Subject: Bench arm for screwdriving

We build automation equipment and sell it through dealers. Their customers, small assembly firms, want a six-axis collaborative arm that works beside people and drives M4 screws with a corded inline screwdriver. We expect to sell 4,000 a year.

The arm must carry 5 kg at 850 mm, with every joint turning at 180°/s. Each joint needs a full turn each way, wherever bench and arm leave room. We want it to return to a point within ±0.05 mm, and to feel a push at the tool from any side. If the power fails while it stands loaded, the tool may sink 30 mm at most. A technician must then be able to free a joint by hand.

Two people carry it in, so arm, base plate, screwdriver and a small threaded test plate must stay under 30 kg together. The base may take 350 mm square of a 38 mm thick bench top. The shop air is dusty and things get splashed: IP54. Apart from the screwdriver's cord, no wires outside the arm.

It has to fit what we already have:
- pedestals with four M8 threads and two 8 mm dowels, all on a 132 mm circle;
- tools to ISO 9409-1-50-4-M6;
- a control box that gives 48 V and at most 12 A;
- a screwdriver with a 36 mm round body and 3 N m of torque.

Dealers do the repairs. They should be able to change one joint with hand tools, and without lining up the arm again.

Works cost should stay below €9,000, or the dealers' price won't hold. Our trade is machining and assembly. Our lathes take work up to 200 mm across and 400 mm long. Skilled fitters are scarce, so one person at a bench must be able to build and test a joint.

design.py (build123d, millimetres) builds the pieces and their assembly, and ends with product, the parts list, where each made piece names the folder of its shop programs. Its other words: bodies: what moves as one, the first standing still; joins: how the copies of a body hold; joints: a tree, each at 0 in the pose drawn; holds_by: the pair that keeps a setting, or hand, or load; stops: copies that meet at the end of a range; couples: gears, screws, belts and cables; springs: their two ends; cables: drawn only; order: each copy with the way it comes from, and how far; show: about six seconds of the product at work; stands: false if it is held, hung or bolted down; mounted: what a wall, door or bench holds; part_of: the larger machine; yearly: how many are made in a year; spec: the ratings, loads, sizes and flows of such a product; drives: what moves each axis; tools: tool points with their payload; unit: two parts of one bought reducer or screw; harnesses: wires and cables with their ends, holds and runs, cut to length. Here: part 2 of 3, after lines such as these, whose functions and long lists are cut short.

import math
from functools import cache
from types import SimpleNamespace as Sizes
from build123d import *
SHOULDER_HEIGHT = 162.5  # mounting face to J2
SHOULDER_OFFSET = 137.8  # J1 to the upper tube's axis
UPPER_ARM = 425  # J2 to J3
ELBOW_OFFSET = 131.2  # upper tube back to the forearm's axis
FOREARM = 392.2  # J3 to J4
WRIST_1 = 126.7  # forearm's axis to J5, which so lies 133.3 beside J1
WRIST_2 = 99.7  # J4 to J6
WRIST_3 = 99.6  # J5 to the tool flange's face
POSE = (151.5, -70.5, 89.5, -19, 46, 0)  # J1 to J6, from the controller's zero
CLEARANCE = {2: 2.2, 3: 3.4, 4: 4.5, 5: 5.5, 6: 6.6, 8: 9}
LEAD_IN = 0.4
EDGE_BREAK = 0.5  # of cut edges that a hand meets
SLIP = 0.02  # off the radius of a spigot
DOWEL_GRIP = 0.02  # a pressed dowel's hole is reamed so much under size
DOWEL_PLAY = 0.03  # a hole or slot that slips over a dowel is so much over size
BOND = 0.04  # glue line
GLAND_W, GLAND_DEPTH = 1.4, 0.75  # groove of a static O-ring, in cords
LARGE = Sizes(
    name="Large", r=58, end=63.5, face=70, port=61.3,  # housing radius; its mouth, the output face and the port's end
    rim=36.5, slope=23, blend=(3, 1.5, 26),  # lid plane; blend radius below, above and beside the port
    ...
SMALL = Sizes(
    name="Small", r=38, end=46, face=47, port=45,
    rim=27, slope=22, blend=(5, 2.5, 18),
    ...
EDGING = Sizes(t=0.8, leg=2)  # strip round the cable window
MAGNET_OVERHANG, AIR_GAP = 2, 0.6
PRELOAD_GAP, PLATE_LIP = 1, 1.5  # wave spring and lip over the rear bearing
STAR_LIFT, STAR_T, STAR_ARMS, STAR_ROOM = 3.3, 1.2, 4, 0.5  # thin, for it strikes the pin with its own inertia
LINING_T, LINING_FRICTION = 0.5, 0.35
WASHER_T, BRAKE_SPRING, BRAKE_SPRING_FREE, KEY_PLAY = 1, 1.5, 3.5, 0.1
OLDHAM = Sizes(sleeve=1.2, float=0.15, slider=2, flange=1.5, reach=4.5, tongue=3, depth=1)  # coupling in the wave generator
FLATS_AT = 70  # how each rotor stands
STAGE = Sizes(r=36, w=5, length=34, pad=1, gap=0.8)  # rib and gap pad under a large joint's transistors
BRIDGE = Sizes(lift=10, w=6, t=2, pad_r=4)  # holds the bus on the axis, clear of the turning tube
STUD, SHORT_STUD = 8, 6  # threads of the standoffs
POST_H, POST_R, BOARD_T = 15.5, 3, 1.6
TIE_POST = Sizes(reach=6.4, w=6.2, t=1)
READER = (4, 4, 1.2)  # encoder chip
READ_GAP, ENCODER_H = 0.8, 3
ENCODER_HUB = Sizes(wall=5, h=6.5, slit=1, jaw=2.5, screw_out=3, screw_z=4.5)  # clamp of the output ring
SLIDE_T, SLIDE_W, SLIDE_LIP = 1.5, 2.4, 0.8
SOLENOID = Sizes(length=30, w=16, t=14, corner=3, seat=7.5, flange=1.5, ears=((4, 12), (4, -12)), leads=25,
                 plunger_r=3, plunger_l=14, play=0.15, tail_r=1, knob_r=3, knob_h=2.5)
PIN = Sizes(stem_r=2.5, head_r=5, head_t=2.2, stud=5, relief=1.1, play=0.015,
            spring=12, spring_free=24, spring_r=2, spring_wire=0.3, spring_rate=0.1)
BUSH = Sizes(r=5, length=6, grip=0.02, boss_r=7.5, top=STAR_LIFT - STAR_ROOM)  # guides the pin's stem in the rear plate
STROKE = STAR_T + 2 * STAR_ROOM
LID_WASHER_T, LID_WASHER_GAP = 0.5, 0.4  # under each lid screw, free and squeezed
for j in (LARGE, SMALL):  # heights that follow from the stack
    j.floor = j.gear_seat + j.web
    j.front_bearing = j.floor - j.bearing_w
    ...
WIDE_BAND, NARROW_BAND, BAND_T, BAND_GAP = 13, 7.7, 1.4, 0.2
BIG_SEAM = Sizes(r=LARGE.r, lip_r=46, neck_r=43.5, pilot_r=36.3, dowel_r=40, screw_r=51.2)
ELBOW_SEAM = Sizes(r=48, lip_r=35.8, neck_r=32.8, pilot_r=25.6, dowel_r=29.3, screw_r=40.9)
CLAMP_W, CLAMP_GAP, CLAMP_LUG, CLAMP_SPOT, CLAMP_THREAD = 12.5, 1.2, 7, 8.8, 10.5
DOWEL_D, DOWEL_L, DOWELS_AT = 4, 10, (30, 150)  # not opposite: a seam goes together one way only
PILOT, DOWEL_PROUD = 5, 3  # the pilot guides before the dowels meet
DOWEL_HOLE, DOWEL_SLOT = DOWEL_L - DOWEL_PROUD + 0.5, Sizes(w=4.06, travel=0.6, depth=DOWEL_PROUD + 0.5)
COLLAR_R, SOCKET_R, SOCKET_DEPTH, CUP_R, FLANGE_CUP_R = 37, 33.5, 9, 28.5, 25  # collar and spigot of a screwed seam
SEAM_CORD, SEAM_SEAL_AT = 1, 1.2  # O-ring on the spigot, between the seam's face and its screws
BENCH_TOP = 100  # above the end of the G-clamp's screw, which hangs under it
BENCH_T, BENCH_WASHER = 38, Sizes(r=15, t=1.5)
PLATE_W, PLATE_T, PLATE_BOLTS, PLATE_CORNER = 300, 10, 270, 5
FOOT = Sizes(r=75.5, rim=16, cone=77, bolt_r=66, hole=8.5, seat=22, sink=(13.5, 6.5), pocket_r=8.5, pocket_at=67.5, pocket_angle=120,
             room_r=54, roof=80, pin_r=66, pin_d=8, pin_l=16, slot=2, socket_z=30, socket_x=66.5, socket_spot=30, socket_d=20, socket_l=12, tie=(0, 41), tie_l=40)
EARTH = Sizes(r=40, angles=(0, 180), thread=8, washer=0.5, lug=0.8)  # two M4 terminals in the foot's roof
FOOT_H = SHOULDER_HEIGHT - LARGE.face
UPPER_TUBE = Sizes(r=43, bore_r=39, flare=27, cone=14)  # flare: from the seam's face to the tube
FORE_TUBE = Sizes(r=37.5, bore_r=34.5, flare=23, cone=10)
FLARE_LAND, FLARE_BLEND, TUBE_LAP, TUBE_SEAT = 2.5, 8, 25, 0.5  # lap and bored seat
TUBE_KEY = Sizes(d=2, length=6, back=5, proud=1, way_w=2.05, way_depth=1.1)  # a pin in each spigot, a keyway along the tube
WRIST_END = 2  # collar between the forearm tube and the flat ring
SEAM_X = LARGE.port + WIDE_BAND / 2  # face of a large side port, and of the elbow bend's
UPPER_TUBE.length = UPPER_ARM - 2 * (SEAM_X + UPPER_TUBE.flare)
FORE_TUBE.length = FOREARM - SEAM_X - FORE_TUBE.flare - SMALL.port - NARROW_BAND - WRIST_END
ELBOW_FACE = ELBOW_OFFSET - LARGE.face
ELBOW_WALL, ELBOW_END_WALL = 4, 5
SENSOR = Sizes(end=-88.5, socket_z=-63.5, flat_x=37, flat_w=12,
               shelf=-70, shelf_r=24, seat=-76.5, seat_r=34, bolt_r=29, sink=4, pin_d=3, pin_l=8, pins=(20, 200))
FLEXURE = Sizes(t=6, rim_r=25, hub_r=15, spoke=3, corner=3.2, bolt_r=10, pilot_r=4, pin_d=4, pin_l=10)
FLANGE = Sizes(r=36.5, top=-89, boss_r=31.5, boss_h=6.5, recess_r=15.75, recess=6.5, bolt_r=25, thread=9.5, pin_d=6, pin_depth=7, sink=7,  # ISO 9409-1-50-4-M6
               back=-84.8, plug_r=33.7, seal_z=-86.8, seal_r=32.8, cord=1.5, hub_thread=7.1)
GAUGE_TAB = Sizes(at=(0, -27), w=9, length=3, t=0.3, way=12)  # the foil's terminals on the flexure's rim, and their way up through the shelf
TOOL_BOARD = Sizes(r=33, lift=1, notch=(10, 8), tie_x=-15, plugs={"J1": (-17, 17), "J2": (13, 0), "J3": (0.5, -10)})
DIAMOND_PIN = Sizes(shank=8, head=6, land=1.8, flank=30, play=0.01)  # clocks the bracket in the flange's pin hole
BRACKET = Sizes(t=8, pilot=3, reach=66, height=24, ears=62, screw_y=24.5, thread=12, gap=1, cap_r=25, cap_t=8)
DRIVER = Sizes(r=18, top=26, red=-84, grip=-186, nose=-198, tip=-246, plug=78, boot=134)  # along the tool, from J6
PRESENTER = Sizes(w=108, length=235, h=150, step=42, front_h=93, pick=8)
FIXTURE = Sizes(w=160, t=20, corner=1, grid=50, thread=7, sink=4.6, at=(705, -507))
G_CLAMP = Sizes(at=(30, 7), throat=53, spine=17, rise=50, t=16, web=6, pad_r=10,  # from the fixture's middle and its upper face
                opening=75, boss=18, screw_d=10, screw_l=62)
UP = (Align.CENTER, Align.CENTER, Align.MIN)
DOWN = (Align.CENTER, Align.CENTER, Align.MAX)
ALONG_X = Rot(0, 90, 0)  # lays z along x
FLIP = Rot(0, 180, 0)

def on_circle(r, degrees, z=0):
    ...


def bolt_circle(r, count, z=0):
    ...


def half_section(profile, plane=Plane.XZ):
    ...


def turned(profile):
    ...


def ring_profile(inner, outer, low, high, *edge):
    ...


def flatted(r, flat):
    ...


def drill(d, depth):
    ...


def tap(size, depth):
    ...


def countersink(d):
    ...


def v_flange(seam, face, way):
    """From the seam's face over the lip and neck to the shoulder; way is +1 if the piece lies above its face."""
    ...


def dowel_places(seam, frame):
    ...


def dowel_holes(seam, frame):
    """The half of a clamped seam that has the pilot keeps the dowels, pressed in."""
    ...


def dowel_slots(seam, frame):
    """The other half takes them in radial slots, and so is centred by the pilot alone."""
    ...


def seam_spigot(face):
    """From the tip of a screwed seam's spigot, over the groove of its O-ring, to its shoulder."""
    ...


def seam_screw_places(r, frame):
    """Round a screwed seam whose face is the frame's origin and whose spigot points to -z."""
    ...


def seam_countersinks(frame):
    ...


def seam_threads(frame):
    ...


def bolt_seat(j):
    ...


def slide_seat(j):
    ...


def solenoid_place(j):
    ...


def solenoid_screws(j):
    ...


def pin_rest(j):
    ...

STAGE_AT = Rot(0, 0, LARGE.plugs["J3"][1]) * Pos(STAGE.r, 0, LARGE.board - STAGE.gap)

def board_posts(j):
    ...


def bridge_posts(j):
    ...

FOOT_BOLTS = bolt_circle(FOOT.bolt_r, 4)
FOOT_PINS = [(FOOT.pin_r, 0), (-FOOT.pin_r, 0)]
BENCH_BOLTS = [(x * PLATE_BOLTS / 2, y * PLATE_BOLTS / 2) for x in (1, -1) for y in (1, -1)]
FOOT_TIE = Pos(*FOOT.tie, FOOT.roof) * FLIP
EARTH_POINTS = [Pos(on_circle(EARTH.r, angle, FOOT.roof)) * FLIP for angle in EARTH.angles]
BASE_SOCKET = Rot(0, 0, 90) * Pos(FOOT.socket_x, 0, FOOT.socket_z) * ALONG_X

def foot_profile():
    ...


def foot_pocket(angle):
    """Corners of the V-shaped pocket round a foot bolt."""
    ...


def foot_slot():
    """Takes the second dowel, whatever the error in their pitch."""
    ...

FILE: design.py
def make_foot():
    with BuildPart() as foot:
        revolve(half_section(foot_profile()), Axis.Z)
        for angle in range(45, 360, 90):
            extrude(half_section(foot_pocket(angle), Plane.XY.offset(FOOT.seat)), FOOT_H, mode=Mode.SUBTRACT)
        with Locations(*FOOT_BOLTS):
            Hole(FOOT.hole / 2, FOOT.seat + 1)
            with Locations((0, 0, FOOT.seat)):
                drill(*FOOT.sink)
        with Locations(Pos(*FOOT_PINS[0]) * FLIP):
            drill(FOOT.pin_d + DOWEL_PLAY, FOOT.pin_l / 2 + 1)
        extrude(foot_slot(), FOOT.pin_l / 2 + 1, mode=Mode.SUBTRACT)
        with Locations(FOOT_TIE):
            tap(3, STUD + 1)
        with Locations(*EARTH_POINTS):
            tap(4, EARTH.thread)
        dowel_slots(BIG_SEAM, Pos(0, 0, FOOT_H))
        with Locations(BASE_SOCKET):
            Cylinder(FOOT.socket_spot / 2, 10, align=UP, mode=Mode.SUBTRACT)
            drill(FOOT.socket_d, 20)  # M20 x 1.5
    return foot.part


def lap_r(tube):
    return tube.bore_r + TUBE_SEAT - 2 * BOND


def key_place(tube, shoulder, angle=0):
    """Where the pin that clocks a bonded end leaves its spigot."""
    return Rot(0, 0, angle) * Pos(lap_r(tube), 0, shoulder + TUBE_LAP - TUBE_KEY.back) * ALONG_X


WRIST_KEY = key_place(FORE_TUBE, WRIST_END, 180)


def flare_profile(seam, tube):
    """Flared end of a tube, from the seam's face (z = 0) to the spigot that is bonded into the tube."""
    pilot, land, end = seam.pilot_r - SLIP, WIDE_BAND / 2 + FLARE_LAND, tube.flare + TUBE_LAP
    bore = seam.pilot_r - 2.5
    inside = [(lap_r(tube) - 2.5, end, LEAD_IN), (lap_r(tube) - 2.5, land + 9), (bore, land + 2)]
    return [(bore, -PILOT, LEAD_IN), (pilot, -PILOT, LEAD_IN), (pilot, 0), *v_flange(seam, 0, 1), (seam.r, WIDE_BAND / 2, LEAD_IN), (seam.r, land, "R", 2),
            (tube.r, land + tube.cone, "R", FLARE_BLEND), (tube.r, tube.flare), (lap_r(tube), tube.flare), (lap_r(tube), end, 0.8), *inside]


def flare(seam, tube):
    with BuildPart() as end:
        revolve(half_section(flare_profile(seam, tube)), Axis.Z)
        dowel_holes(seam, FLIP)
        with Locations(key_place(tube, tube.flare)):
            drill(TUBE_KEY.d - DOWEL_GRIP, 4)
    return end.part


def make_upper_tube_flare():
    return flare(BIG_SEAM, UPPER_TUBE)


def make_forearm_flare():
    return flare(ELBOW_SEAM, FORE_TUBE)


def tube_profile(tube):
    seat, lap = tube.bore_r + TUBE_SEAT, TUBE_LAP + 1
    return [(seat, 0, 0.5), (tube.r, 0), (tube.r, tube.length), (seat, tube.length, 0.5), (seat, tube.length - lap),
            (tube.bore_r, tube.length - lap - 1), (tube.bore_r, lap + 1), (seat, lap)]


def keyway_r(tube):
    return tube.bore_r + TUBE_SEAT + TUBE_KEY.way_depth


def arm_tube(tube):
    """One straight keyway clocks both ends, and so sets the joints' axes parallel."""
    with BuildPart() as arm:
        revolve(half_section(tube_profile(tube)), Axis.Z)
        Box(keyway_r(tube), TUBE_KEY.way_w, tube.length, align=(Align.MIN, Align.CENTER, Align.MIN), mode=Mode.SUBTRACT)
    return arm.part


def make_upper_tube():
    return arm_tube(UPPER_TUBE)


def make_forearm_tube():
    return arm_tube(FORE_TUBE)


def wrist_end_profile():
    end = WRIST_END + TUBE_LAP
    return [(CUP_R, -SOCKET_DEPTH, LEAD_IN), *seam_spigot(0), (FORE_TUBE.r, 0), (FORE_TUBE.r, WRIST_END),
            (lap_r(FORE_TUBE), WRIST_END), (lap_r(FORE_TUBE), end, 0.8), (CUP_R + 4, end, LEAD_IN), (CUP_R + 4, WRIST_END + 5), (CUP_R, WRIST_END + 1)]


def make_forearm_wrist_end():
    with BuildPart() as end:
        revolve(half_section(wrist_end_profile()), Axis.Z)
        seam_threads(Location())
        with Locations(WRIST_KEY):
            drill(TUBE_KEY.d - DOWEL_GRIP, 4)
    return end.part


def elbow_body(wall=0, end_wall=0):
    """The bend: round sections fanned about its throat, from the elbow joint's radius down to the forearm flare's."""
    rise, run, steps = ELBOW_FACE - WIDE_BAND / 2, LARGE.port, 8
    with BuildPart() as bend:
        for step in range(steps + 1):
            turn = math.radians(90 * step / steps)
            sin, cos = math.sin(turn), math.cos(turn)
            r = LARGE.r + (ELBOW_SEAM.r - LARGE.r) * sin ** 2
            throat = Vector(run - (run - LARGE.r) * cos, 0, rise - (rise - ELBOW_SEAM.r) * sin)
            with BuildSketch(Plane(throat - Vector(cos, 0, sin) * r, x_dir=(cos, 0, sin), z_dir=(sin, 0, -cos))):
                Circle(r - wall)
        loft()
        if end_wall:
            split(bisect_by=Plane.XY.offset(rise - end_wall), keep=Keep.BOTTOM)
            split(bisect_by=Plane.YZ.offset(run - end_wall), keep=Keep.BOTTOM)
    return bend.part


ELBOW_ENDS = [(BIG_SEAM, Pos(0, 0, ELBOW_FACE)), (ELBOW_SEAM, Pos(SEAM_X, 0, 0) * ALONG_X)]
ELBOW_NECK = WIDE_BAND / 2 + ELBOW_END_WALL


def elbow_bore(seam):
    return [(seam.pilot_r + LEAD_IN, 0), (seam.pilot_r, -LEAD_IN), (seam.pilot_r, -ELBOW_NECK - 1)]


def elbow_edge(seam):
    """The chamfer between a turned shoulder and the cast skin, run out into the air."""
    shoulder, run_out = -WIDE_BAND / 2, 0.5
    return [(seam.r - EDGE_BREAK, shoulder), (seam.r + run_out, shoulder - EDGE_BREAK - run_out)]


def make_elbow_bend():
    outside, room = elbow_body(), elbow_body(ELBOW_WALL, ELBOW_END_WALL)
    with BuildPart() as bend:
        add(outside)
        add(room, mode=Mode.SUBTRACT)
        for seam, frame in ELBOW_ENDS:
            plane, axis = Plane(frame * Rot(90, 0, 0)), Axis(frame)
            revolve(half_section([(0, 0), *v_flange(seam, 0, -1), (0, -WIDE_BAND / 2)], plane), axis)
            revolve(half_section([(0, 0), *elbow_bore(seam), (0, -ELBOW_NECK - 1)], plane), axis, mode=Mode.SUBTRACT)
            revolve(half_section([*elbow_edge(seam), (seam.r, 0)], plane), axis, mode=Mode.SUBTRACT)
            dowel_slots(seam, frame)
    return bend.part


# ================================================================ force sensor and tool flange
TOOL_SOCKET = Pos(SENSOR.flat_x, 0, SENSOR.socket_z) * ALONG_X
FLEXURE_Z = SENSOR.seat - FLEXURE.t
HUB_PINS = [(FLEXURE.bolt_r, 0), (-FLEXURE.bolt_r, 0)]
RIM_PINS = [on_circle(SENSOR.bolt_r, angle)[:2] for angle in SENSOR.pins]
RIM_PIN_DEPTH = SENSOR.pin_l / 2 + 0.3
TOOL_BOARD_SCREWS = [on_circle(SENSOR.bolt_r, angle, SENSOR.shelf) for angle in (70, 180, 290)]


def sensor_housing_profile():
    face, collar = -SMALL.face, COLLAR_R
    return [(SENSOR.seat_r, SENSOR.end, LEAD_IN), (SMALL.r, SENSOR.end, 1), (SMALL.r, face - NARROW_BAND), (collar, face - NARROW_BAND), (collar, face, 0.3),
            (SOCKET_R, face, LEAD_IN), (SOCKET_R, SENSOR.shelf), (SENSOR.shelf_r, SENSOR.shelf), (SENSOR.shelf_r, SENSOR.seat), (SENSOR.seat_r, SENSOR.seat)]


def make_sensor_housing():
    with BuildPart() as case:
        revolve(half_section(sensor_housing_profile()), Axis.Z)
        seam_countersinks(Pos(0, 0, -SMALL.face))
        with Locations(*bolt_circle(SENSOR.bolt_r, 4, SENSOR.shelf)):
            drill(CLEARANCE[4], SENSOR.shelf - SENSOR.seat)
            drill(7.5, SENSOR.sink)
        with Locations(*TOOL_BOARD_SCREWS):
            drill(3, SENSOR.shelf - SENSOR.seat)
        with Locations(*[Pos(*at, SENSOR.seat) * FLIP for at in RIM_PINS]):
            drill(SENSOR.pin_d - DOWEL_GRIP, RIM_PIN_DEPTH)
        with BuildSketch(Plane.XY.offset(SENSOR.seat)):  # way for the gauges' leads
            SlotCenterPoint(Vector(GAUGE_TAB.at) / 2, GAUGE_TAB.at, GAUGE_TAB.way)
        extrude(amount=SENSOR.shelf - SENSOR.seat, mode=Mode.SUBTRACT)
        with Locations(TOOL_SOCKET):
            Box(SENSOR.flat_w, 30, 3, align=UP, mode=Mode.SUBTRACT)
            drill(8, 6)  # M8 x 0.5
    return case.part


def flexure_windows():
    with BuildSketch() as windows:
        Circle(FLEXURE.rim_r)
        Circle(FLEXURE.hub_r, mode=Mode.SUBTRACT)
        for angle in (0, 90):
            Rectangle(2 * SENSOR.seat_r, FLEXURE.spoke, rotation=angle, mode=Mode.SUBTRACT)
        fillet(windows.vertices(), FLEXURE.corner)
    return windows.sketch


def flexure_profile():
    return ring_profile(FLEXURE.pilot_r, SENSOR.seat_r - 0.06, 0, FLEXURE.t, LEAD_IN)


def flexure_slot(at, pin_d):
    """Radial, so that it clocks the flexure whatever the error in its dowel's distance."""
    with BuildSketch(Plane.XY.offset(FLEXURE.t)) as slot:
        with Locations(at):
            SlotCenterToCenter(DOWEL_SLOT.travel, pin_d + DOWEL_PLAY, rotation=math.degrees(math.atan2(at[1], at[0])))
    return slot.sketch


def make_sensor_flexure():
    """The hub is located by its pilot and two slots, the rim by a hole and a slot."""
    with BuildPart() as flexure:
        revolve(half_section(flexure_profile()), Axis.Z)
        extrude(flexure_windows(), FLEXURE.t, mode=Mode.SUBTRACT)
        with Locations(*bolt_circle(SENSOR.bolt_r, 4)):
            Hole(2)  # M4
        with Locations(*bolt_circle(FLEXURE.bolt_r, 4)):
            Hole(CLEARANCE[4] / 2)
        for at in HUB_PINS:
            extrude(flexure_slot(at, FLEXURE.pin_d), -FLEXURE.t, mode=Mode.SUBTRACT)
        with Locations((*RIM_PINS[0], FLEXURE.t)):
            drill(SENSOR.pin_d + DOWEL_PLAY, RIM_PIN_DEPTH)
        extrude(flexure_slot(RIM_PINS[1], SENSOR.pin_d), -RIM_PIN_DEPTH, mode=Mode.SUBTRACT)
    return flexure.part


def tool_flange_profile():
    face, step, back, groove = -WRIST_3, FLANGE.boss_h - WRIST_3, FLANGE.back, FLANGE.seal_z
    return [(0, face + FLANGE.recess), (FLANGE.recess_r, face + FLANGE.recess), (FLANGE.recess_r, face, 0.5), (FLANGE.boss_r, face, 0.8), (FLANGE.boss_r, step),
            (FLANGE.r, step, "R", 2), (FLANGE.r, FLANGE.top), (FLANGE.plug_r, FLANGE.top), (FLANGE.plug_r, groove - 1), (FLANGE.seal_r, groove - 1),
            (FLANGE.seal_r, groove + 1), (FLANGE.plug_r, groove + 1), (FLANGE.plug_r, back, 0.3), (FLEXURE.hub_r - 1, back), (FLEXURE.hub_r - 1, FLEXURE_Z),
            (FLEXURE.pilot_r - SLIP, FLEXURE_Z), (FLEXURE.pilot_r - SLIP, FLEXURE_Z + 2, LEAD_IN), (0, FLEXURE_Z + 2)]


def make_tool_flange():
    with BuildPart() as flange:
        revolve(half_section(tool_flange_profile()), Axis.Z)
        with Locations(*[Pos(at) * FLIP for at in bolt_circle(FLANGE.bolt_r, 4, -WRIST_3)]):
            tap(6, FLANGE.thread)
            countersink(FLANGE.sink)
        with Locations(Pos(FLANGE.bolt_r, 0, -WRIST_3) * FLIP):
            drill(FLANGE.pin_d, FLANGE.pin_depth)
            drill(FLANGE.pin_d - 0.2, FLANGE.pin_depth + 0.6)
            countersink(FLANGE.sink)
        with Locations(*bolt_circle(FLEXURE.bolt_r, 4, FLEXURE_Z)):
            tap(4, FLANGE.hub_thread)
        with Locations(*[(*at, FLEXURE_Z) for at in HUB_PINS]):
            drill(FLEXURE.pin_d - DOWEL_GRIP, FLEXURE.pin_l / 2 + 0.3)
    return flange.part


def make_tool_board():
    with BuildPart() as board:
        with BuildSketch():
            Circle(TOOL_BOARD.r)
            with Locations((TOOL_BOARD.r + 1, 0)):  # room for the tool socket
                Circle(8, mode=Mode.SUBTRACT)
            with Locations((0, -TOOL_BOARD.r)):  # way for the gauges' leads
                RectangleRounded(TOOL_BOARD.notch[0], 2 * TOOL_BOARD.notch[1], 1.5, mode=Mode.SUBTRACT)
            with Locations((TOOL_BOARD.tie_x, 2.5), (TOOL_BOARD.tie_x, -2.5)):  # for the tie that holds the bus
                SlotOverall(4.5, 1.6, mode=Mode.SUBTRACT)
            with Locations(*[at[:2] for at in TOOL_BOARD_SCREWS]):
                Circle(1.6, mode=Mode.SUBTRACT)
        extrude(amount=BOARD_T)
    return board.part


# ================================================================ screwdriver bracket (z from the tool flange outward, the tool along x)
BRACKET_TOP = BRACKET.reach - BRACKET.gap / 2
CAP_SPOT = 9.5
BRACKET_SCREWS = [(0, BRACKET.screw_y), (0, -BRACKET.screw_y)]


def bracket_profile():
    pilot = FLANGE.recess_r - SLIP
    return [(0, -BRACKET.pilot), (pilot, -BRACKET.pilot, LEAD_IN), (pilot, 0), (FLANGE.boss_r, 0, LEAD_IN), (FLANGE.boss_r, BRACKET_TOP, LEAD_IN), (0, BRACKET_TOP)]


def make_tool_bracket():
    with BuildPart() as bracket:
        revolve(half_section(bracket_profile()), Axis.Z)
        with Locations((BRACKET.height / 2 + 15, 0, BRACKET.t), (-BRACKET.height / 2 - 15, 0, BRACKET.t)):
            Box(30, 70, BRACKET.reach, align=UP, mode=Mode.SUBTRACT)
        with Locations(Pos(0, 0, BRACKET.reach) * ALONG_X):
            Hole(DRIVER.r)
        with Locations(*bolt_circle(FLANGE.bolt_r, 4)):
            Hole(CLEARANCE[6] / 2)
        with Locations((-FLANGE.bolt_r, 0)):
            Hole((FLANGE.pin_d - DOWEL_GRIP) / 2)
        with Locations(*[(*at, BRACKET_TOP) for at in BRACKET_SCREWS]):
            tap(5, BRACKET.thread)
    return bracket.part


def cap_outline():
    with BuildSketch() as outline:
        Circle(BRACKET.cap_r)
        Rectangle(BRACKET.ears, 2 * BRACKET.cap_t)
        fillet(outline.vertices().filter_by(lambda v: abs(v.X) < BRACKET.cap_r and abs(v.Y) > 1), 5.5)
        fillet(outline.vertices().filter_by(lambda v: abs(v.X) > BRACKET.ears / 2 - 0.1), 2)
        Circle(DRIVER.r, mode=Mode.SUBTRACT)
        split(bisect_by=Plane.ZX.offset(BRACKET.gap / 2))
    return outline.sketch


def make_tool_clamp_cap():
    with BuildPart() as cap:
        extrude(cap_outline(), BRACKET.height / 2, both=True)
        with Locations(Plane.XZ):
            with Locations((BRACKET.screw_y, 0), (-BRACKET.screw_y, 0)):
                drill(CLEARANCE[5], BRACKET.cap_r)
                with Locations((0, 0, 1 - BRACKET.cap_t)):
                    drill(CAP_SPOT, BRACKET.cap_r)
    return cap.part


FIXTURE_HOLES = [(x * FIXTURE.grid, y * FIXTURE.grid) for x in (-1, 0, 1) for y in (-1, 0, 1)]


def make_fixture_plate():
    with BuildPart() as plate:
        Box(FIXTURE.w, FIXTURE.w, FIXTURE.t, align=UP)
        chamfer(plate.edges().filter_by(Axis.Z), FIXTURE.corner)
        chamfer(plate.edges().filter_by(Plane.XY), EDGE_BREAK)
        with Locations(*[(*at, FIXTURE.t) for at in FIXTURE_HOLES]):
            tap(4, FIXTURE.thread)
            countersink(FIXTURE.sink)
    return plate.part


# ================================================================ bought: strain wave gear, hat type, with its crossed roller bearing
GEAR_SEAL = (3, 2.5)  # its section


def roller_z(j):
    return j.gear_seat - (j.gear_flange + 3) / 2


def race_r(j):
    return j.ring_r + 0.15


def make_gear_outer_ring(j):
    low, high, z, r = j.gear_seat - j.gear_flange, j.gear_seat - 3, roller_z(j), race_r(j)
    with BuildPart() as ring:
        revolve(half_section([(r + 0.15, low + GEAR_SEAL[1]), (r + GEAR_SEAL[0], low + GEAR_SEAL[1]), (r + GEAR_SEAL[0], low), (j.gear_r, low, LEAD_IN), (j.gear_r, high), (r + 0.15, high),
                              (r + 0.15, z + j.roller - 0.15), (r + j.roller, z), (r + 0.15, z - j.roller + 0.15)]), Axis.Z)
        with Locations(*bolt_circle(j.gear_bolt_r, j.bolts, j.gear_seat)):
            drill(CLEARANCE[j.bolt], j.gear_flange)
    return ring.part


def lip_seal(shaft_r, bore_r, w):
    """Open toward the grease, at z = 0."""
    lip = shaft_r - 0.1
    return turned([(lip, 1), (lip + 0.7, 0), (lip + 1.1, 0), (lip + 1.1, w - 1), (bore_r - 0.8, w - 1), (bore_r - 0.8, 0), (bore_r, 0, 0.3), (bore_r, w), (lip + 0.6, w)])


def make_gear_seal(j):
    return lip_seal(j.ring_r, race_r(j) + GEAR_SEAL[0], GEAR_SEAL[1])


def make_crossed_rollers(j):  # the row of rollers as one ring
    z, r, inward = roller_z(j), race_r(j), j.roller - 0.05
    return turned([(r - inward, z), (r, z - j.roller), (r + j.roller, z), (r, z + j.roller)])


def face_groove(seal, face, way):
    """Section of an O-ring's groove; way is +1 if the metal lies above the face."""
    bore, cord = seal
    middle, half = (bore + cord) / 2, GLAND_W * cord / 2
    return half_section(ring_profile(middle - half, middle + half, face, face + way * GLAND_DEPTH * cord))


def make_o_ring(bore, cord):
    with BuildPart() as seal:
        Torus((bore + cord) / 2, cord / 2)
    return seal.part


def make_flexspline(j):
    seat, wall = j.gear_seat, j.teeth_r - 0.6
    with BuildPart() as hat:
        revolve(half_section([(wall, j.cam_z - 0.5), (j.teeth_r, j.cam_z - 0.5), (j.teeth_r, seat - 1.8), (j.ring_r + 1, seat - 1.8),
                              (j.ring_r + 1, seat - 3), (j.gear_r, seat - 3), (j.gear_r, seat, 0.5), (j.hat_r, seat),
                              (j.hat_r, seat - 1.2), (wall, seat - 1.2)]), Axis.Z)
        revolve(face_groove(j.hat_seal, seat, -1), Axis.Z, mode=Mode.SUBTRACT)
        with Locations(*bolt_circle(j.gear_bolt_r, j.bolts, seat)):
            drill(CLEARANCE[j.bolt], 3)
    return hat.part


def make_rigid_ring(j):
    high, z, teeth = j.gear_seat - 3.5, roller_z(j), j.cam_z + j.cam_w
    with BuildPart() as ring:
        revolve(half_section([(j.teeth_r + 0.1, j.gear_face), (j.ring_r, j.gear_face, 0.5), (j.ring_r, z - j.roller + 0.15), (race_r(j) - j.roller, z),
                              (j.ring_r, z + j.roller - 0.15), (j.ring_r, high), (j.teeth_r + 1, high), (j.teeth_r + 1, teeth), (j.teeth_r + 0.1, teeth)]), Axis.Z)
        revolve(face_groove(j.ring_seal, j.gear_face, 1), Axis.Z, mode=Mode.SUBTRACT)
        with Locations(*[Pos(at) * FLIP for at in bolt_circle(j.out_bolt_r, j.bolts, j.gear_face)]):
            drill(j.bolt, j.out_screw - 3)
    return ring.part


def floating_r(j):
    return j.cam_r + OLDHAM.sleeve + OLDHAM.float


def oldham_tongues(j, z, angle, play=0):
    with BuildSketch(Plane.XY.offset(z)) as pair:
        Circle(j.cam_r + OLDHAM.reach + 10 * play)
        Circle(floating_r(j), mode=Mode.SUBTRACT)
        Rectangle(4 * j.cam_r, OLDHAM.tongue + play, rotation=angle, mode=Mode.INTERSECT)
    return pair.sketch


def make_wave_generator(j):  # the oval cam and its thin bearing as their round envelope
    """Floats on its hub, and so centres itself in the gear."""
    top = j.cam_z + j.cam_w
    with BuildPart() as cam:
        revolve(half_section(ring_profile(floating_r(j), j.teeth_r - 0.7, j.cam_z, top, 0.25)), Axis.Z)
        extrude(oldham_tongues(j, top, 0, 0.02), -OLDHAM.depth, mode=Mode.SUBTRACT)
    return cam.part


def make_coupling_slider(j):
    low = j.cam_z + j.cam_w
    high = low + OLDHAM.slider - 0.05
    with BuildPart() as slider:
        revolve(half_section(ring_profile(floating_r(j), j.cam_r + OLDHAM.reach, low, high)), Axis.Z)
        extrude(oldham_tongues(j, low, 0), -OLDHAM.depth)
        extrude(oldham_tongues(j, high, 90), OLDHAM.depth)
    return slider.part


def make_coupling_hub(j):
    sleeve, rim, under = j.cam_r + OLDHAM.sleeve, j.cam_r + OLDHAM.reach, j.cam_top - OLDHAM.flange
    with BuildPart() as hub:
        revolve(half_section([(0, j.cam_z), (sleeve, j.cam_z), (sleeve, under), (rim, under), (rim, j.cam_top), (0, j.cam_top)]), Axis.Z)
        extrude(flatted(j.cam_r, j.cam_flat + 0.03), j.cam_z, mode=Mode.SUBTRACT)
        chamfer(hub.edges().group_by(Axis.Z)[-1], 0.25)
        extrude(oldham_tongues(j, under, 90, 0.02), OLDHAM.depth, mode=Mode.SUBTRACT)
    return hub.part


# ================================================================ bought: motor, bearings, brake, encoders, edging
STATOR_SLOTS, ROTOR_POLES = 18, 16


def slot_r(j):
    return (j.air_r + j.stator_r - 0.9) / 2


def make_stator(j):
    with BuildPart() as stack:
        with BuildSketch(Plane.XY.offset(j.stack_z)):
            Circle(j.stator_r)
            Circle(j.air_r, mode=Mode.SUBTRACT)
            with PolarLocations(j.air_r, STATOR_SLOTS):
                Rectangle(2.4, 1.2, mode=Mode.SUBTRACT)
            with PolarLocations(slot_r(j), STATOR_SLOTS):
                Rectangle(j.stator_r - j.air_r - 5.5, 4, mode=Mode.SUBTRACT)
        extrude(amount=j.stack)
    return stack.part


def make_winding(j):
    top = j.stack_z + j.stack
    with BuildPart() as coils:
        for low in (j.stack_z - j.winding, top):
            revolve(half_section(ring_profile(j.air_r + 1.3, j.stator_r - 2.2, low, low + j.winding, 0.8)), Axis.Z)
        with Locations((0, 0, j.stack_z)):
            with PolarLocations(slot_r(j), STATOR_SLOTS):
                Box(j.stator_r - j.air_r - 5.5, 4, j.stack, align=UP)
        with Locations(Rot(0, 0, j.leads_at) * Pos(j.stator_r - 2.4, 0, top + 1)):  # sleeve of the three leads
            Box(3, 8, j.plate - top - 1, align=UP)
    return coils.part


def make_rotor(j):
    with BuildPart() as rotor:
        with BuildSketch(Plane.XY.offset(j.stack_z - MAGNET_OVERHANG)):
            Circle(j.air_r - AIR_GAP)
            Circle(j.rotor_bore_r, mode=Mode.SUBTRACT)
            with PolarLocations(j.air_r - AIR_GAP, ROTOR_POLES):
                Rectangle(4, 0.5, mode=Mode.SUBTRACT)
        extrude(amount=j.stack + 2 * MAGNET_OVERHANG)
    return rotor.part


def raceway(j, play):  # the balls as a ridge of the outer ring
    r, middle, ball = j.shaft_r + 0.42 * (j.bearing_r - j.shaft_r) + play, j.bearing_w / 2, j.bearing_w / 6
    return [(r, 0), (r, middle - ball), (r - ball, middle, "R", ball), (r, middle + ball), (r, j.bearing_w)]


def make_bearing_inner_ring(j):
    return turned([(j.shaft_r, 0, 0.3), *raceway(j, 0), (j.shaft_r, j.bearing_w, 0.3)])


def make_bearing_outer_ring(j):
    return turned([(j.bearing_r, 0, 0.3), *raceway(j, 0.04), (j.bearing_r, j.bearing_w, 0.3)])


def make_shaft_seal(j):
    return lip_seal(j.lip_r, j.seal_r, j.seal_w)


def make_flange_seal(j):
    return lip_seal(j.nose_r, *j.nose_seal)


def make_preload_spring(j):  # wave washer at its fitted height, 2.5 free; drawn flat
    return turned(ring_profile(j.bearing_r - 1.6, j.bearing_r - 0.3, 0, PRELOAD_GAP))


def make_brake_spring(j):  # wave spring at its fitted height; drawn flat
    return turned(ring_profile(j.shaft_r + 0.2, j.washer_r - 1, 0, BRAKE_SPRING))


def make_circlip(j):
    groove_r, t, w = j.clip
    with BuildPart() as clip:
        with BuildSketch():
            Circle(groove_r + w)
            Circle(groove_r, mode=Mode.SUBTRACT)
            Rectangle(j.washer_r, 2, align=(Align.MIN, Align.CENTER), mode=Mode.SUBTRACT)
            with Locations(*[on_circle(groove_r + w / 2, angle) for angle in (14, -14)]):
                Circle(0.7, mode=Mode.SUBTRACT)
        extrude(amount=t)
    return clip.part


def make_brake_lining(j):
    return turned(ring_profile(j.shaft_r + 0.25, j.washer_r, 0, LINING_T))


def make_gap_pad():
    with BuildPart() as pad:
        Box(STAGE.w, STAGE.length, STAGE.pad, align=UP)
    return pad.part


def hub_screw_place(j):
    return Pos(j.tube_r + ENCODER_HUB.screw_out, ENCODER_HUB.jaw, ENCODER_HUB.screw_z) * Rot(-90, 0, 0)


def make_output_encoder_ring(j):
    """Magnetised face down; its slit hub grips the cable tube at the reading gap, and lets go to free the board."""
    hub, screw_x = j.tube_r + ENCODER_HUB.wall, j.tube_r + ENCODER_HUB.screw_out
    with BuildPart() as ring:
        revolve(half_section([(j.tube_r, 0, 0.3), (j.encoder_r, 0), (j.encoder_r, 2), (hub, 2), (hub, ENCODER_HUB.h, 0.3), (j.tube_r, ENCODER_HUB.h)]), Axis.Z)
        with Locations((0, 0, 2)):  # the two cuts that free the jaw
            Box(hub + 1, ENCODER_HUB.slit, ENCODER_HUB.h, align=(Align.MIN, Align.CENTER, Align.MIN), mode=Mode.SUBTRACT)
            Box(hub + 1, hub + 1, 0.5, align=Align.MIN, mode=Mode.SUBTRACT)
        with Locations((screw_x - 2, ENCODER_HUB.jaw, 2)):
            Box(hub, hub, ENCODER_HUB.h, align=Align.MIN, mode=Mode.SUBTRACT)
        with Locations(hub_screw_place(j)):
            drill(CLEARANCE[2], ENCODER_HUB.jaw)
            drill(2, hub)
    return ring.part


def set_screw_place(j):
    return Pos(0, j.brake_flat, ENCODER_H / 2) * Rot(-90, 0, 0)


def make_motor_encoder_ring(j):
    """Steel, with a magnetised face on top. Keyed by the shaft's flats and held by a set screw, it comes off to free the brake."""
    with BuildPart() as ring:
        Cylinder(j.encoder_r, ENCODER_H, align=UP)
        extrude(flatted(j.shaft_r - 1, j.brake_flat + 0.03), ENCODER_H, mode=Mode.SUBTRACT)
        chamfer(ring.edges().group_by(Axis.Z)[0], 0.2)
        with Locations(set_screw_place(j)):
            Cylinder(1, j.encoder_r, align=UP, mode=Mode.SUBTRACT)
    return ring.part


def make_encoder_reader():
    with BuildPart() as chip:
        Box(*READER, align=UP)
    return chip.part


PIN_Z = BUSH.top + STROKE - SOLENOID.seat  # underside of the pin's head, drawn in, from the solenoid's seat
PLUNGER_CORE = (PIN_Z + PIN.head_t, PIN_Z + PIN.head_t + SOLENOID.plunger_l)  # its lower and upper face
SOLENOID_SPRING = (PLUNGER_CORE[1], PLUNGER_CORE[1] + PIN.spring)  # 1.2 N drawn in, 1 N dropped


def make_brake_solenoid():
    """Pulls 3 N at the pin's stroke and 8 N seated; with its coil at 80 C still 2 N, and 2.2 N seated on the holding current."""
    with BuildPart() as frame:
        with BuildSketch():
            RectangleRounded(SOLENOID.t, SOLENOID.w, SOLENOID.corner)
        extrude(amount=SOLENOID.length)
        with BuildSketch():
            with Locations((SOLENOID.ears[0][0], 0)):
                SlotCenterToCenter(2 * SOLENOID.ears[0][1], 6.4, rotation=90)
        extrude(amount=SOLENOID.flange)
        with Locations(*SOLENOID.ears):  # with play: it is centred on its plunger before the screws are tightened
            Hole(CLEARANCE[3] / 2)
        tube, tail = SOLENOID.plunger_r + SOLENOID.play, SOLENOID.tail_r + 2 * SOLENOID.play
        revolve(half_section([(0, 0), (tube, 0), (tube, PLUNGER_CORE[1]), (2.2, PLUNGER_CORE[1]),
                              (2.2, SOLENOID_SPRING[1]), (tail, SOLENOID_SPRING[1]), (tail, SOLENOID.length), (0, SOLENOID.length)]), Axis.Z, mode=Mode.SUBTRACT)
    return frame.part


def make_brake_plunger():
    """Tapped M3 for the pin. The knob on its tail frees the brake by hand."""
    (low, high), knob = PLUNGER_CORE, SOLENOID.length + STROKE + 0.5
    floor, top = low + PIN.stud + 1.5, knob + SOLENOID.knob_h
    return turned([(0, floor), (1.5, floor), (1.5, low), (SOLENOID.plunger_r, low), (SOLENOID.plunger_r, high), (SOLENOID.tail_r, high),
                   (SOLENOID.tail_r, knob), (SOLENOID.knob_r, top - 1), (SOLENOID.knob_r, top, 0.3), (0, top)])


def make_brake_pin_spring():
    return turned(ring_profile(PIN.spring_r - PIN.spring_wire, PIN.spring_r, *SOLENOID_SPRING))


def make_window_edging(j):
    """A strip cut to length, and bent round the edge of the cast window through which the bus enters a housing."""
    inner, outer, r = j.r - j.wall - 0.5, j.r - 0.5, j.window[1] - 0.3
    with BuildPart() as strip:
        revolve(half_section(ring_profile(inner - EDGING.t, outer + EDGING.t, -j.r, j.r), Plane.YZ), Axis.Z)
        with BuildSketch(Plane.YZ):
            with Locations((0, j.window[0])):
                Circle(r + EDGING.leg)
                Circle(r - EDGING.t, mode=Mode.SUBTRACT)
        extrude(amount=2 * j.r, mode=Mode.INTERSECT)
        with BuildPart(mode=Mode.SUBTRACT):  # the housing's wall
            revolve(half_section(ring_profile(inner, outer, -j.r, j.r), Plane.YZ), Axis.Z)
            with Locations(Pos(0, 0, j.window[0]) * ALONG_X):
                Hole(r)
    return strip.part


# ================================================================ bought: fasteners and sockets
CAP_HEAD = {2: (3.8, 1.5), 3: (5.5, 2.5), 4: (7, 3), 5: (8.5, 4), 6: (10, 5), 8: (13, 6)}  # ISO 4762: head, key
BUTTON_HEAD = {3: (5.7, 1.65, 2), 4: (7.6, 2.2, 2.5), 8: (14, 4.4, 5)}  # ISO 7380: head, height, key


def screw(size, length, head, key):
    with BuildPart() as bolt:
        revolve(half_section([(0, -length), (size / 2, -length, 0.12 * size), *head, (0, head[-1][1])]), Axis.Z)
        with BuildSketch(Plane.XY.offset(head[-1][1])):
            RegularPolygon(key / 2, 6, major_radius=False)
        extrude(amount=-0.55 * key, mode=Mode.SUBTRACT)
    return bolt.part


def make_cap_screw(size, length):
    d, key = CAP_HEAD[size]
    return screw(size, length, [(size / 2, 0), (d / 2, 0), (d / 2, size, 0.1 * size)], key)


def make_button_screw(size, length):
    d, h, key = BUTTON_HEAD[size]
    return screw(size, length, [(size / 2, 0), (d / 2, 0), (d / 2, 0.15 * h), (0.42 * d, 0.7 * h, "R", 0.2 * d), (0.23 * d, h)], key)


def make_seam_screw():  # ISO 14581 M3 x 8; its T10 recess as a hexagon
    return screw(3, 8, [(1.5, -1.3), (2.75, -0.05)], 2)


def make_set_screw():  # ISO 4026 M2 x 4, standing on its point
    with BuildPart() as grub:
        revolve(half_section([(0, 0), (1, 0, 0.3), (1, 4, 0.2), (0, 4)]), Axis.Z)
        with BuildSketch(Plane.XY.offset(4)):
            RegularPolygon(0.45, 6, major_radius=False)
        extrude(amount=-1.5, mode=Mode.SUBTRACT)
    return grub.part


def make_lid_washer():
    return turned(ring_profile(1.45, 3, 0, LID_WASHER_T))


def make_bench_washer():
    return turned(ring_profile(4.2, BENCH_WASHER.r, 0, BENCH_WASHER.t))

def make_bench_nut():  # ISO 7040 M8
    with BuildPart() as nut:
        with BuildSketch():
            RegularPolygon(6.5, 6, major_radius=False)
        extrude(amount=6.8)
        revolve(half_section([(0, 0), (6.1, 0), (6.1, 9.2, 0.9), (0, 9.2)]), Axis.Z)
        Hole(4)
    return nut.part


def make_earth_washer():  # its teeth drawn flat
    return turned(ring_profile(2.15, 4, 0, EARTH.washer))


def make_board_spacer():
    return turned(ring_profile(1.6, 3, 0, TOOL_BOARD.lift))


def make_dowel(d, length):
    return turned([(0, 0), (d / 2, 0, 0.1 * d), (d / 2, length, 0.1 * d), (0, length)])


def make_diamond_pin():
    """Its head, under z = 0, bears on two lands at y and is relieved along x, the line to the pilot."""
    pin, r = DIAMOND_PIN, FLANGE.pin_d / 2
    head_r = r - pin.play / 2
    land = (pin.land / 2, math.sqrt(head_r ** 2 - pin.land ** 2 / 4))
    with BuildPart() as locator:
        revolve(half_section([(0, -pin.head), (head_r, -pin.head, 0.6), (head_r, 0), (r, 0), (r, pin.shank, 0.6), (0, pin.shank)]), Axis.Z)
        with BuildSketch():
            with Locations(Pos(land) * Rot(0, 0, pin.flank)):
                Rectangle(r, 4 * r, align=(Align.MIN, Align.CENTER))
            mirror(about=Plane.XZ)
            mirror(about=Plane.YZ)
        extrude(amount=-pin.head, dir=(0, 0, 1), mode=Mode.SUBTRACT)
    return locator.part


def stud(length):
    return STUD if length > BRIDGE.lift else SHORT_STUD


def make_standoff(length):
    with BuildPart() as pillar:
        with BuildSketch():
            RegularPolygon(2.75, 6, major_radius=False, rotation=30)
        extrude(amount=length)
        Cylinder(1.5, stud(length), align=DOWN)
        with Locations((0, 0, length)):
            drill(3, stud(length))
    return pillar.part


def make_base_socket():  # M23 hybrid: earth and three power pins of 2, four signal pins of 1
    with BuildPart() as socket:
        with BuildSketch():
            RegularPolygon(12.5, 6, major_radius=False)
        extrude(amount=12)
        Cylinder(FOOT.socket_d / 2, FOOT.socket_l, align=DOWN)
        Cylinder(11.5, 26, align=UP)
        with Locations((0, 0, 26)):
            drill(20, 14)
        with Locations(*[on_circle(5.5, angle, 12) for angle in (0, 60, 120, 180)]):
            Cylinder(1, 10, align=UP)
        with Locations(*[on_circle(6.5, angle, 12) for angle in (225, 255, 285, 315)]):
            Cylinder(0.5, 8, align=UP)
    return socket.part


def make_tool_socket():  # IEC 61076-2-104, M8, eight ways, under its dust cap
    return turned([(0, -5), (4, -5, 0.3), (4, 0), (5, 0), (5, 2), (4.3, 2), (4.3, 3), (5, 3), (5, 9, "R", 1.5), (0, 9)])


def make_gauge_foil():
    """Gauges on all four spokes; printed tracks lead out to the terminals on the unstrained rim."""
    with BuildPart() as foil:
        with BuildSketch():
            Circle(6)
            for angle in (0, 90):
                Rectangle(2 * SENSOR.shelf_r - 2, FLEXURE.spoke - 0.4, rotation=angle)
            Rectangle(FLEXURE.spoke - 0.4, -GAUGE_TAB.at[1], align=(Align.CENTER, Align.MAX))
            with Locations(GAUGE_TAB.at):
                Rectangle(GAUGE_TAB.w, GAUGE_TAB.length)
            Circle(FLEXURE.pilot_r + 0.5, mode=Mode.SUBTRACT)
        extrude(amount=GAUGE_TAB.t)
    return foil.part


def make_sensor_seal():
    with BuildPart() as seal:
        Torus(FLANGE.seal_r + FLANGE.cord / 2 - 0.05, FLANGE.cord / 2)
    return seal.part


# ================================================================ bought: screwdriver (z up the tool, from J6's axis) and screw presenter
def make_screwdriver_motor():
    return turned([(0, DRIVER.red), (DRIVER.r, DRIVER.red, 0.5), (DRIVER.r, DRIVER.top - 10, "R", 3), (DRIVER.r - 3, DRIVER.top - 8), (DRIVER.r - 3, DRIVER.top), (0, DRIVER.top)])


def make_screwdriver_gear_head():
    return turned([(0, DRIVER.grip), (5.05, DRIVER.grip), (5.05, DRIVER.nose), (11, DRIVER.nose, "R", 2), (DRIVER.r - 0.5, DRIVER.grip, "R", 10),
                   (DRIVER.r - 0.5, DRIVER.red), (0, DRIVER.red)])


def make_screwdriver_spindle():
    """Sprung holder with a magnetised 1/4 inch bit."""
    chuck = DRIVER.nose - 24
    with BuildPart() as spindle:
        revolve(half_section([(0, DRIVER.tip), (1.5, DRIVER.tip, 0.3), (1.5, DRIVER.tip + 5), (3, DRIVER.tip + 10), (3, chuck), (7, chuck, 1), (7, DRIVER.nose - 1, 1),
                              (5, DRIVER.nose - 1), (5, DRIVER.grip - 0.2), (0, DRIVER.grip - 0.2)]), Axis.Z)
        with BuildSketch(Plane.XY.offset(chuck)):
            RegularPolygon(6.35 / 2, 6, major_radius=False)
        extrude(amount=-13)
    return spindle.part


def make_screwdriver_plug():
    return turned([(0, DRIVER.top), (16.5, DRIVER.top, 1), (16.5, DRIVER.top + 24, 1), (15, DRIVER.top + 24), (14, DRIVER.plug, "R", 3), (9, DRIVER.plug),
                   (5.5, DRIVER.boot), (0, DRIVER.boot)])


def make_presenter_case():
    """Its origin lies under the point where it offers a screw."""
    front, back, step = -PRESENTER.pick, PRESENTER.length - PRESENTER.pick, PRESENTER.step - PRESENTER.pick
    with BuildPart() as case:
        extrude(half_section([(front, 0), (back, 0), (back, PRESENTER.h, "R", 3), (step + 6, PRESENTER.h, "R", 8), (step, PRESENTER.front_h),
                              (front, PRESENTER.front_h, "R", 3)], Plane.YZ), PRESENTER.w / 2, both=True)
        with Locations((0, front, PRESENTER.front_h)):
            Box(26, 2 * PRESENTER.step, 60, mode=Mode.SUBTRACT)
        with Locations((0, step - 1, PRESENTER.front_h)):
            Box(PRESENTER.w - 20, 161, 60, align=(Align.CENTER, Align.MIN, Align.MIN), mode=Mode.SUBTRACT)
        with Locations((-33, front, PRESENTER.front_h - 16)):  # mains switch
            Box(22, 4, 14)
    return case.part


def make_presenter_hopper():
    step, top = PRESENTER.step - PRESENTER.pick, PRESENTER.h + 14
    with BuildPart() as hopper:
        extrude(half_section([(step, PRESENTER.front_h), (step + 160, PRESENTER.front_h), (step + 160, PRESENTER.h + 2), (step + 125, top, "R", 10),
                              (step + 10, top, "R", 6)], Plane.YZ), PRESENTER.w / 2 - 10, both=True)
        with Locations((0, step + 10, PRESENTER.front_h)):  # rail and escapement
            Box(26, PRESENTER.step + 8, 6, align=(Align.CENTER, Align.MAX, Align.MIN))
        with Locations((0, step, PRESENTER.front_h)):
            Box(26, PRESENTER.step - 2, 30, align=(Align.CENTER, Align.MAX, Align.MAX))
    return hopper.part


# ================================================================ bought: the G-clamp that holds the fixture on the bench's edge (z from its anvil)
def make_bench_clamp_frame():
    c = G_CLAMP
    back, low = c.throat + c.spine, -c.opening - c.boss
    outline = [(-c.pad_r, 0), (c.pad_r, 0), (c.pad_r, 17, "R", 6), (c.throat, c.rise - 18, "R", 8), (c.throat, -c.opening, "R", 12), (-c.pad_r, -c.opening),
               (-c.pad_r, low), (back, low, "R", 26), (back, c.rise + 8, "R", 20), (-c.pad_r, c.rise - 18, "R", 14)]
    with BuildPart() as frame:
        side = half_section(outline)
        extrude(side, c.t / 2, both=True)
        for way_out in (1, -1):  # a web between two flanges
            with BuildSketch(Plane.XZ.offset(way_out * c.web / 2)):
                with Locations((c.throat + c.spine / 2, -22)):
                    SlotOverall(c.opening + 20, c.spine - 8, rotation=90)
                with Locations((28, c.rise - 16)):
                    SlotOverall(52, c.spine - 8, rotation=19)
            extrude(amount=way_out * c.t, mode=Mode.SUBTRACT)
        with Locations((0, 0, -c.opening)):
            drill(c.screw_d, c.boss)
    return frame.part


def make_bench_clamp_screw():  # with its swivel pad and tommy bar as one
    c, top = G_CLAMP, -FIXTURE.t - BENCH_T
    with BuildPart() as spindle:
        revolve(half_section([(0, top), (c.pad_r, top), (c.pad_r, top - 3), (c.screw_d / 2, top - 8), (c.screw_d / 2, top - c.screw_l, 1), (0, top - c.screw_l)]), Axis.Z)
        with Locations(Pos(0, 0, top - c.screw_l + 6) * Rot(90, 0, 0)):
            Cylinder(2.5, 60)
    return spindle.part


# ================================================================ frames, from the bench outward
BENCH_AT = Pos(0, 0, BENCH_TOP)
FOOT_AT = BENCH_AT * Pos(0, 0, PLATE_T)
OUT_1 = FOOT_AT * Pos(0, 0, SHOULDER_HEIGHT)  # OUT_n: a module's output; AT_n: its housing
AT_1 = OUT_1 * Rot(0, 0, POSE[0] - 90)
OUT_2 = AT_1 * Pos(SHOULDER_OFFSET, 0, 0) * ALONG_X
AT_2 = OUT_2 * Rot(0, 0, POSE[1] - 90)
AT_3 = AT_2 * Pos(UPPER_ARM, 0, 0) * Rot(0, 0, 180)
OUT_3 = AT_3 * Rot(0, 0, POSE[2] + 180)
ELBOW_AT = OUT_3 * Pos(0, 0, -ELBOW_OFFSET)
AT_4 = ELBOW_AT * Pos(FOREARM, 0, 0) * FLIP
OUT_4 = AT_4 * Rot(0, 0, 90 - POSE[3])
AT_5 = OUT_4 * Pos(0, 0, -WRIST_1) * Rot(0, -90, 0)
OUT_5 = AT_5 * Rot(0, 0, 180 - POSE[4])
AT_6 = OUT_5 * Pos(0, 0, -WRIST_2) * Rot(0, -90, 0)
OUT_6 = AT_6 * Rot(0, 0, -POSE[5])
BRACKET_AT = OUT_6 * Pos(0, 0, -WRIST_3) * FLIP
DRIVER_AT = BRACKET_AT * Pos(0, 0, BRACKET.reach) * Rot(0, -90, 0)
LINKS = ["base", "shoulder", "upper arm", "forearm", "wrist 1", "wrist 2", "tool"]


def point(frame, *local):
    return [round(v, 3) for v in (frame * Pos(*local)).position]


def way(frame, local=(0, 0, 1)):
    return [round(v, 6) for v in (frame * Pos(*local)).position - frame.position]


PRESENTER_AT = BENCH_AT * Pos(*point(DRIVER_AT)[:2])

# ================================================================ copies, joins and order of assembly
PLACES, BODIES, JOINS, ORDER = {}, {link: [] for link in LINKS}, [], []
ABOVE, BELOW = (0, 0, 1), (0, 0, -1)


def place(piece, body, *frames):
    """Notes copies of a piece on a body, and gives their names."""
    before = len(PLACES.setdefault(piece, []))
    PLACES[piece] += frames
    names = [f"{piece}-{before + k + 1}" for k in range(len(frames))]
    BODIES.setdefault(body, []).extend(names)
    return names


def put(steps, names, frame, side=ABOVE, travel=140):
    steps.append({"put": names, "from": way(frame, side), "travel": travel})
    return names


def fit(steps, piece, body, *frames, side=ABOVE, travel=140):
    return put(steps, place(piece, body, *frames), frames[0], side, travel)


def group(steps, name, inner, frame, side=ABOVE, travel=160):
    steps.append({"group": name, "steps": inner})
    put(steps, ["@" + name], frame, side, travel)


def join(some, other, how):
    JOINS.extend([name, other[0], how] for name in some)


def stretch_on(steps, piece, body, frame):  # an endless rubber ring
    steps.append({"put": place(piece, body, frame), "in_place": "opened"})


def press_dowels(steps, body, seam, face, into):
    join(fit(steps, "Dowel 4x10", body, *dowel_places(seam, face * Pos(0, 0, DOWEL_PROUD - DOWEL_L)), travel=20), into, "press")


def module(axis, j, housing_name, at, out, link, output):
    """One joint, built and run in on its own: link carries the housing, output the flange."""
    steps, rotor, pin = [], f"{axis} rotor", f"{axis} brake pin"
    own = lambda piece: f"{j.name} {piece}"
    up = lambda z: at * Pos(0, 0, z)
    case = fit(steps, housing_name, link, at)
    steps.append({"put": place(own("window edging"), link, at), "in_place": "wound"})

    # motor: the bearings are pressed on by their inner rings before the shaft goes in, and the seal follows last
    keyed = at * Rot(0, 0, FLATS_AT)
    bearing = lambda z: place(own("bearing outer ring"), link, up(z)) + place(own("bearing inner ring"), rotor, up(z))
    stator = put(steps, place(own("stator"), link, at) + place(own("winding"), link, at), at)
    shaft = fit(inner := [], own("rotor shaft"), rotor, keyed)
    magnets = fit(inner, own("rotor"), rotor, at)
    front, rear = put(inner, bearing(j.front_bearing), at, BELOW), put(inner, bearing(j.rear_bearing), at)
    group(steps, f"{axis} rotor", inner, at)
    fit(steps, own("preload spring"), link, up(j.rear_bearing + j.bearing_w))
    plate, bush = fit(inner := [], own("rear plate"), link, at), fit(inner, "Brake bush", link, at * Pos(pin_rest(j)), travel=30)
    group(steps, f"{axis} rear plate", inner, at)
    for angle, length in j.pillars.items():
        fit(steps, f"Standoff M3x{length}", link, at * Rot(0, 0, angle) * Pos(j.lid_screw_r, 0, j.plate))
    join(fit(steps, own("shaft seal"), link, up(j.hub_end + LEAD_IN), side=BELOW), case, "press")
    join(bush, plate, "press")
    join(stator[:1], case, "glue")
    join(magnets, shaft, "glue")
    join(front[:1], case, "glue")
    join([front[1], rear[1]], shaft, "press")

    # gear and output: the rotor is turned by its free end until the hub slides onto its flats
    cam, ring = place(own("wave generator"), rotor, keyed), place(own("rigid ring"), output, out)
    fixed = [name for part in ("gear outer ring", "crossed rollers", "flexspline") for name in place(own(part), link, at)]
    coupling = place(own("coupling slider"), rotor, keyed) + place(own("coupling hub"), rotor, keyed)
    put(inner := [], fixed + place(own("gear seal"), link, up(j.gear_seat - j.gear_flange + GEAR_SEAL[1]) * FLIP) + cam + coupling + ring, at, BELOW)
    fit(inner, own("flexspline O-ring"), link, up(j.gear_seat - GLAND_DEPTH * j.hat_seal[1] / 2))
    fit(inner, own("rigid ring O-ring"), output, up(j.gear_face + GLAND_DEPTH * j.ring_seal[1] / 2), side=BELOW)
    group(steps, f"{axis} gear", inner, at, BELOW)
    join(fit(steps, own("circlip"), rotor, keyed * Pos(0, 0, j.cam_z - j.clip[1]), side=BELOW), shaft, "snap")
    fit(steps, f"Screw M{j.bolt}x{j.gear_screw}", link, *[at * Pos(p) * FLIP for p in bolt_circle(j.gear_bolt_r, j.bolts, j.gear_seat - j.gear_flange)])
    flange = fit(inner := [], own("output flange"), output, out)
    tube = fit(inner, own("cable tube"), output, out, side=BELOW)
    join(tube + fit(inner, own("flange seal"), output, out * Pos(0, 0, j.gear_face - LEAD_IN) * FLIP, side=BELOW), flange, "press")
    if j is LARGE:
        press_dowels(inner, output, BIG_SEAM, out * Pos(0, 0, -j.face) * FLIP, flange)
    else:
        stretch_on(inner, "Seam O-ring", output, up(-j.face - SEAM_SEAL_AT))
    stretch_on(inner, own("slide O-ring"), output, up(slide_seat(j) + SLIDE_W / 2))
    fit(inner, own("slide ring"), output, out * Pos(0, 0, slide_seat(j)))  # stretched over the groove's lip
    group(steps, f"{axis} output", inner, at, BELOW)
    fit(steps, f"Screw M{j.bolt}x{j.out_screw}", output, *[out * Pos(p) * FLIP for p in bolt_circle(j.out_bolt_r, j.bolts, bolt_seat(j))])

    # brake: nut and pin go on with threadlocker, and the nut is turned until the star slips at its torque
    fit(steps, own("brake collar"), rotor, keyed)
    star = fit(inner := [], own("brake star"), f"{axis} brake star", up(j.star) * Rot(0, 0, j.brake_at + 180 / STAR_ARMS))
    linings = [name for z, side in ((j.star + STAR_T, ABOVE), (j.star - LINING_T, BELOW)) for name in fit(inner, own("brake lining"), f"{axis} brake star", up(z), side=side)]
    join(linings, star, "glue")
    group(steps, f"{axis} star", inner, at)
    washer = fit(steps, own("friction washer"), rotor, keyed * Pos(0, 0, j.washer))
    fit(steps, own("brake spring"), rotor, up(j.nut - BRAKE_SPRING))
    fit(steps, own("brake nut"), rotor, up(j.nut))
    fit(steps, own("motor encoder ring"), rotor, keyed * Pos(0, 0, j.motor_ring))
    fit(steps, "Set screw M2x4", rotor, keyed * Pos(0, 0, j.motor_ring) * set_screw_place(j), travel=12)
    brake_at = at * solenoid_place(j)
    brake = put(inner := [], place("Brake solenoid", link, brake_at) + place("Brake plunger", pin, brake_at) + place("Brake pin spring", link, brake_at), at)
    catch = fit(inner, "Brake pin", pin, brake_at * Pos(0, 0, PIN_Z), side=BELOW, travel=20)
    group(steps, f"{axis} solenoid", inner, at)
    fit(steps, "Button screw M3x6", link, *[at * Pos(p) * Pos(0, 0, SOLENOID.flange) for p in solenoid_screws(j)])

    # board and output encoder: two readers face each other across the ring, and their mean is blind to its run-out
    if j is LARGE:
        join(fit(steps, "Gap pad", link, at * STAGE_AT), plate, "glue")
    board = fit(inner := [], own("drive board"), link, up(j.board))
    join(fit(inner, "Encoder reader", link, at * Pos(j.track_r, 0, j.board) * FLIP), board, "solder")
    join(fit(inner, "Encoder reader", link, *[at * Pos(0, side * j.track_r, j.board + BOARD_T) for side in (-1, 1)]), board, "solder")
    group(steps, f"{axis} board", inner, at)
    (x, y, _), (first, *others) = board_posts(j)[0], [at * Pos(p) * Pos(0, 0, BOARD_T) for p in board_posts(j)]
    tie_post = fit(steps, "Tie post", link, first * Rot(0, 0, math.degrees(math.atan2(-y, j.way_down - x))))
    fit(steps, "Button screw M3x6", link, first * Pos(0, 0, TIE_POST.t), *others[2:])
    fit(steps, f"Standoff M3x{BRIDGE.lift}", link, *others[:2])
    ring_at = up(j.out_ring) * Rot(0, 0, j.slit_at)
    join(fit(steps, own("output encoder ring"), output, ring_at), tube, "clamp")
    fit(steps, "Screw M2x6", output, ring_at * hub_screw_place(j), travel=12)
    bridge = fit(steps, own("tie bridge"), link, up(j.bridge))
    last = fit(steps, "Button screw M3x6", link, *[up(j.bridge + BRIDGE.t) * Pos(*p) for p in bridge_posts(j)])
    return Sizes(axis=axis, j=j, at=at, out=out, link=link, steps=steps, stator=stator[0], winding=stator[1], magnets=magnets[0], cam=cam[0], ring=ring[0],
                 tie_post=tie_post[0], bridge=bridge[0], clutch=washer + linings[:1], board=board[0], brake=brake, catch=catch + bush, brake_at=brake_at, last=last[0])


JOINTS = J1, J2, J3, J4, J5, J6 = [
    module("J1", LARGE, "Large housing", AT_1, OUT_1, "shoulder", "base"),
    module("J2", LARGE, "Large housing", AT_2, OUT_2, "upper arm", "shoulder"),
    module("J3", LARGE, "Large housing", AT_3, OUT_3, "upper arm", "forearm"),
    module("J4", SMALL, "Small housing", AT_4, OUT_4, "forearm", "wrist 1"),
    module("J5", SMALL, "Long neck housing", AT_5, OUT_5, "wrist 1", "wrist 2"),
    module("J6", SMALL, "Small housing", AT_6, OUT_6, "wrist 2", "tool"),
]


def clamped(name, steps, link, frame, size="Large", seam=BIG_SEAM):
    """Sets a unit on its pilot and dowels along the frame's z, draws it home with two clamp halves, and covers the seam."""
    group(ORDER, name, steps, frame, travel=40)
    halves = [frame, frame * Rot(0, 0, 180)]
    for k, half in enumerate(halves, 1):
        clamp = fit(lined := [], f"{size} clamp half", link, half)
        join(fit(lined, f"{size} clamp foam", link, half, side=(0, -1, 0), travel=60), clamp, "glue")
        group(ORDER, f"{name} clamp {k}", lined, half, (0, 1, 0), travel=80)
    for half in halves:
        fit(ORDER, "Screw M5x16", link, half * Pos(seam.screw_r, CLAMP_LUG, 0) * Rot(-90, 0, 0), travel=70)
    stretch_on(ORDER, f"{size} flat ring", link, frame)


def screwed(name, steps, link, frame):
    """Slides a unit over the spigot and O-ring that point along the frame's -z, screws it all round, and covers the screws."""
    group(ORDER, name, steps, frame, BELOW, travel=40)
    for at in seam_screw_places(COLLAR_R, frame):
        fit(ORDER, "Seam screw M3x8", link, at, travel=15)
    stretch_on(ORDER, "Small flat ring", link, frame * Pos(0, 0, -NARROW_BAND / 2))


def bonded_end(steps, piece, link, frame, key, tube, seam=None):
    """Pins an end, and glues it into its tube with the pin in the keyway."""
    end = fit(inner := [], piece, link, frame)
    join(fit(inner, "Dowel 2x6", link, frame * key * Pos(0, 0, TUBE_KEY.proud - TUBE_KEY.length), travel=15), end, "press")
    if seam:
        press_dowels(inner, link, seam, frame * FLIP, end)
    else:
        stretch_on(inner, "Seam O-ring", link, frame * Pos(0, 0, -SEAM_SEAL_AT))
    group(steps, f"{end[0]} pinned", inner, frame, BELOW)
    join(end, tube, "glue")


def port_frame(at):
    return at * Pos(SEAM_X, 0, 0) * ALONG_X


# bench and foot
fit(ORDER, "Bench plate", "base", BENCH_AT)
BENCH_SCREWS = fit(ORDER, "Bench screw M8x65", "base", *[FOOT_AT * Pos(*p) for p in BENCH_BOLTS])
UNDER_BENCH = [BENCH_AT * Pos(*p, -BENCH_T) * FLIP for p in BENCH_BOLTS]
fit(ORDER, "Bench washer", "base", *UNDER_BENCH, travel=30)
fit(ORDER, "Bench nut M8", "base", *[at * Pos(0, 0, BENCH_WASHER.t) for at in UNDER_BENCH], travel=30)
join(fit(ORDER, "Dowel 8x16", "base", *[FOOT_AT * Pos(*p, -FOOT.pin_l / 2) for p in FOOT_PINS]), ["Bench plate-1"], "press")
fit(steps := [], "Foot", "base", FOOT_AT)
FOOT_POST = fit(steps, f"Standoff M3x{FOOT.tie_l}", "base", FOOT_AT * FOOT_TIE)
fit(steps, "Base socket", "base", FOOT_AT * BASE_SOCKET, travel=30)
EARTH_WASHERS = fit(steps, "Earth washer", "base", *[FOOT_AT * at for at in EARTH_POINTS])
EARTH_SCREWS = fit(steps, "Earth screw M4x8", "base", *[FOOT_AT * at * Pos(0, 0, EARTH.washer + EARTH.lug) for at in EARTH_POINTS])
group(ORDER, "foot", steps, FOOT_AT)
fit(ORDER, "Screw M8x25", "base", *[FOOT_AT * Pos(p) * Pos(0, 0, FOOT.seat - FOOT.sink[1]) for p in FOOT_BOLTS])

# shoulder and upper arm
clamped("J1", J1.steps, "base", FOOT_AT * Pos(0, 0, FOOT_H))
clamped("J2", J2.steps, "shoulder", port_frame(AT_1))
tube = fit(steps := [], "Upper tube", "upper arm", port_frame(AT_2) * Pos(0, 0, UPPER_TUBE.flare))
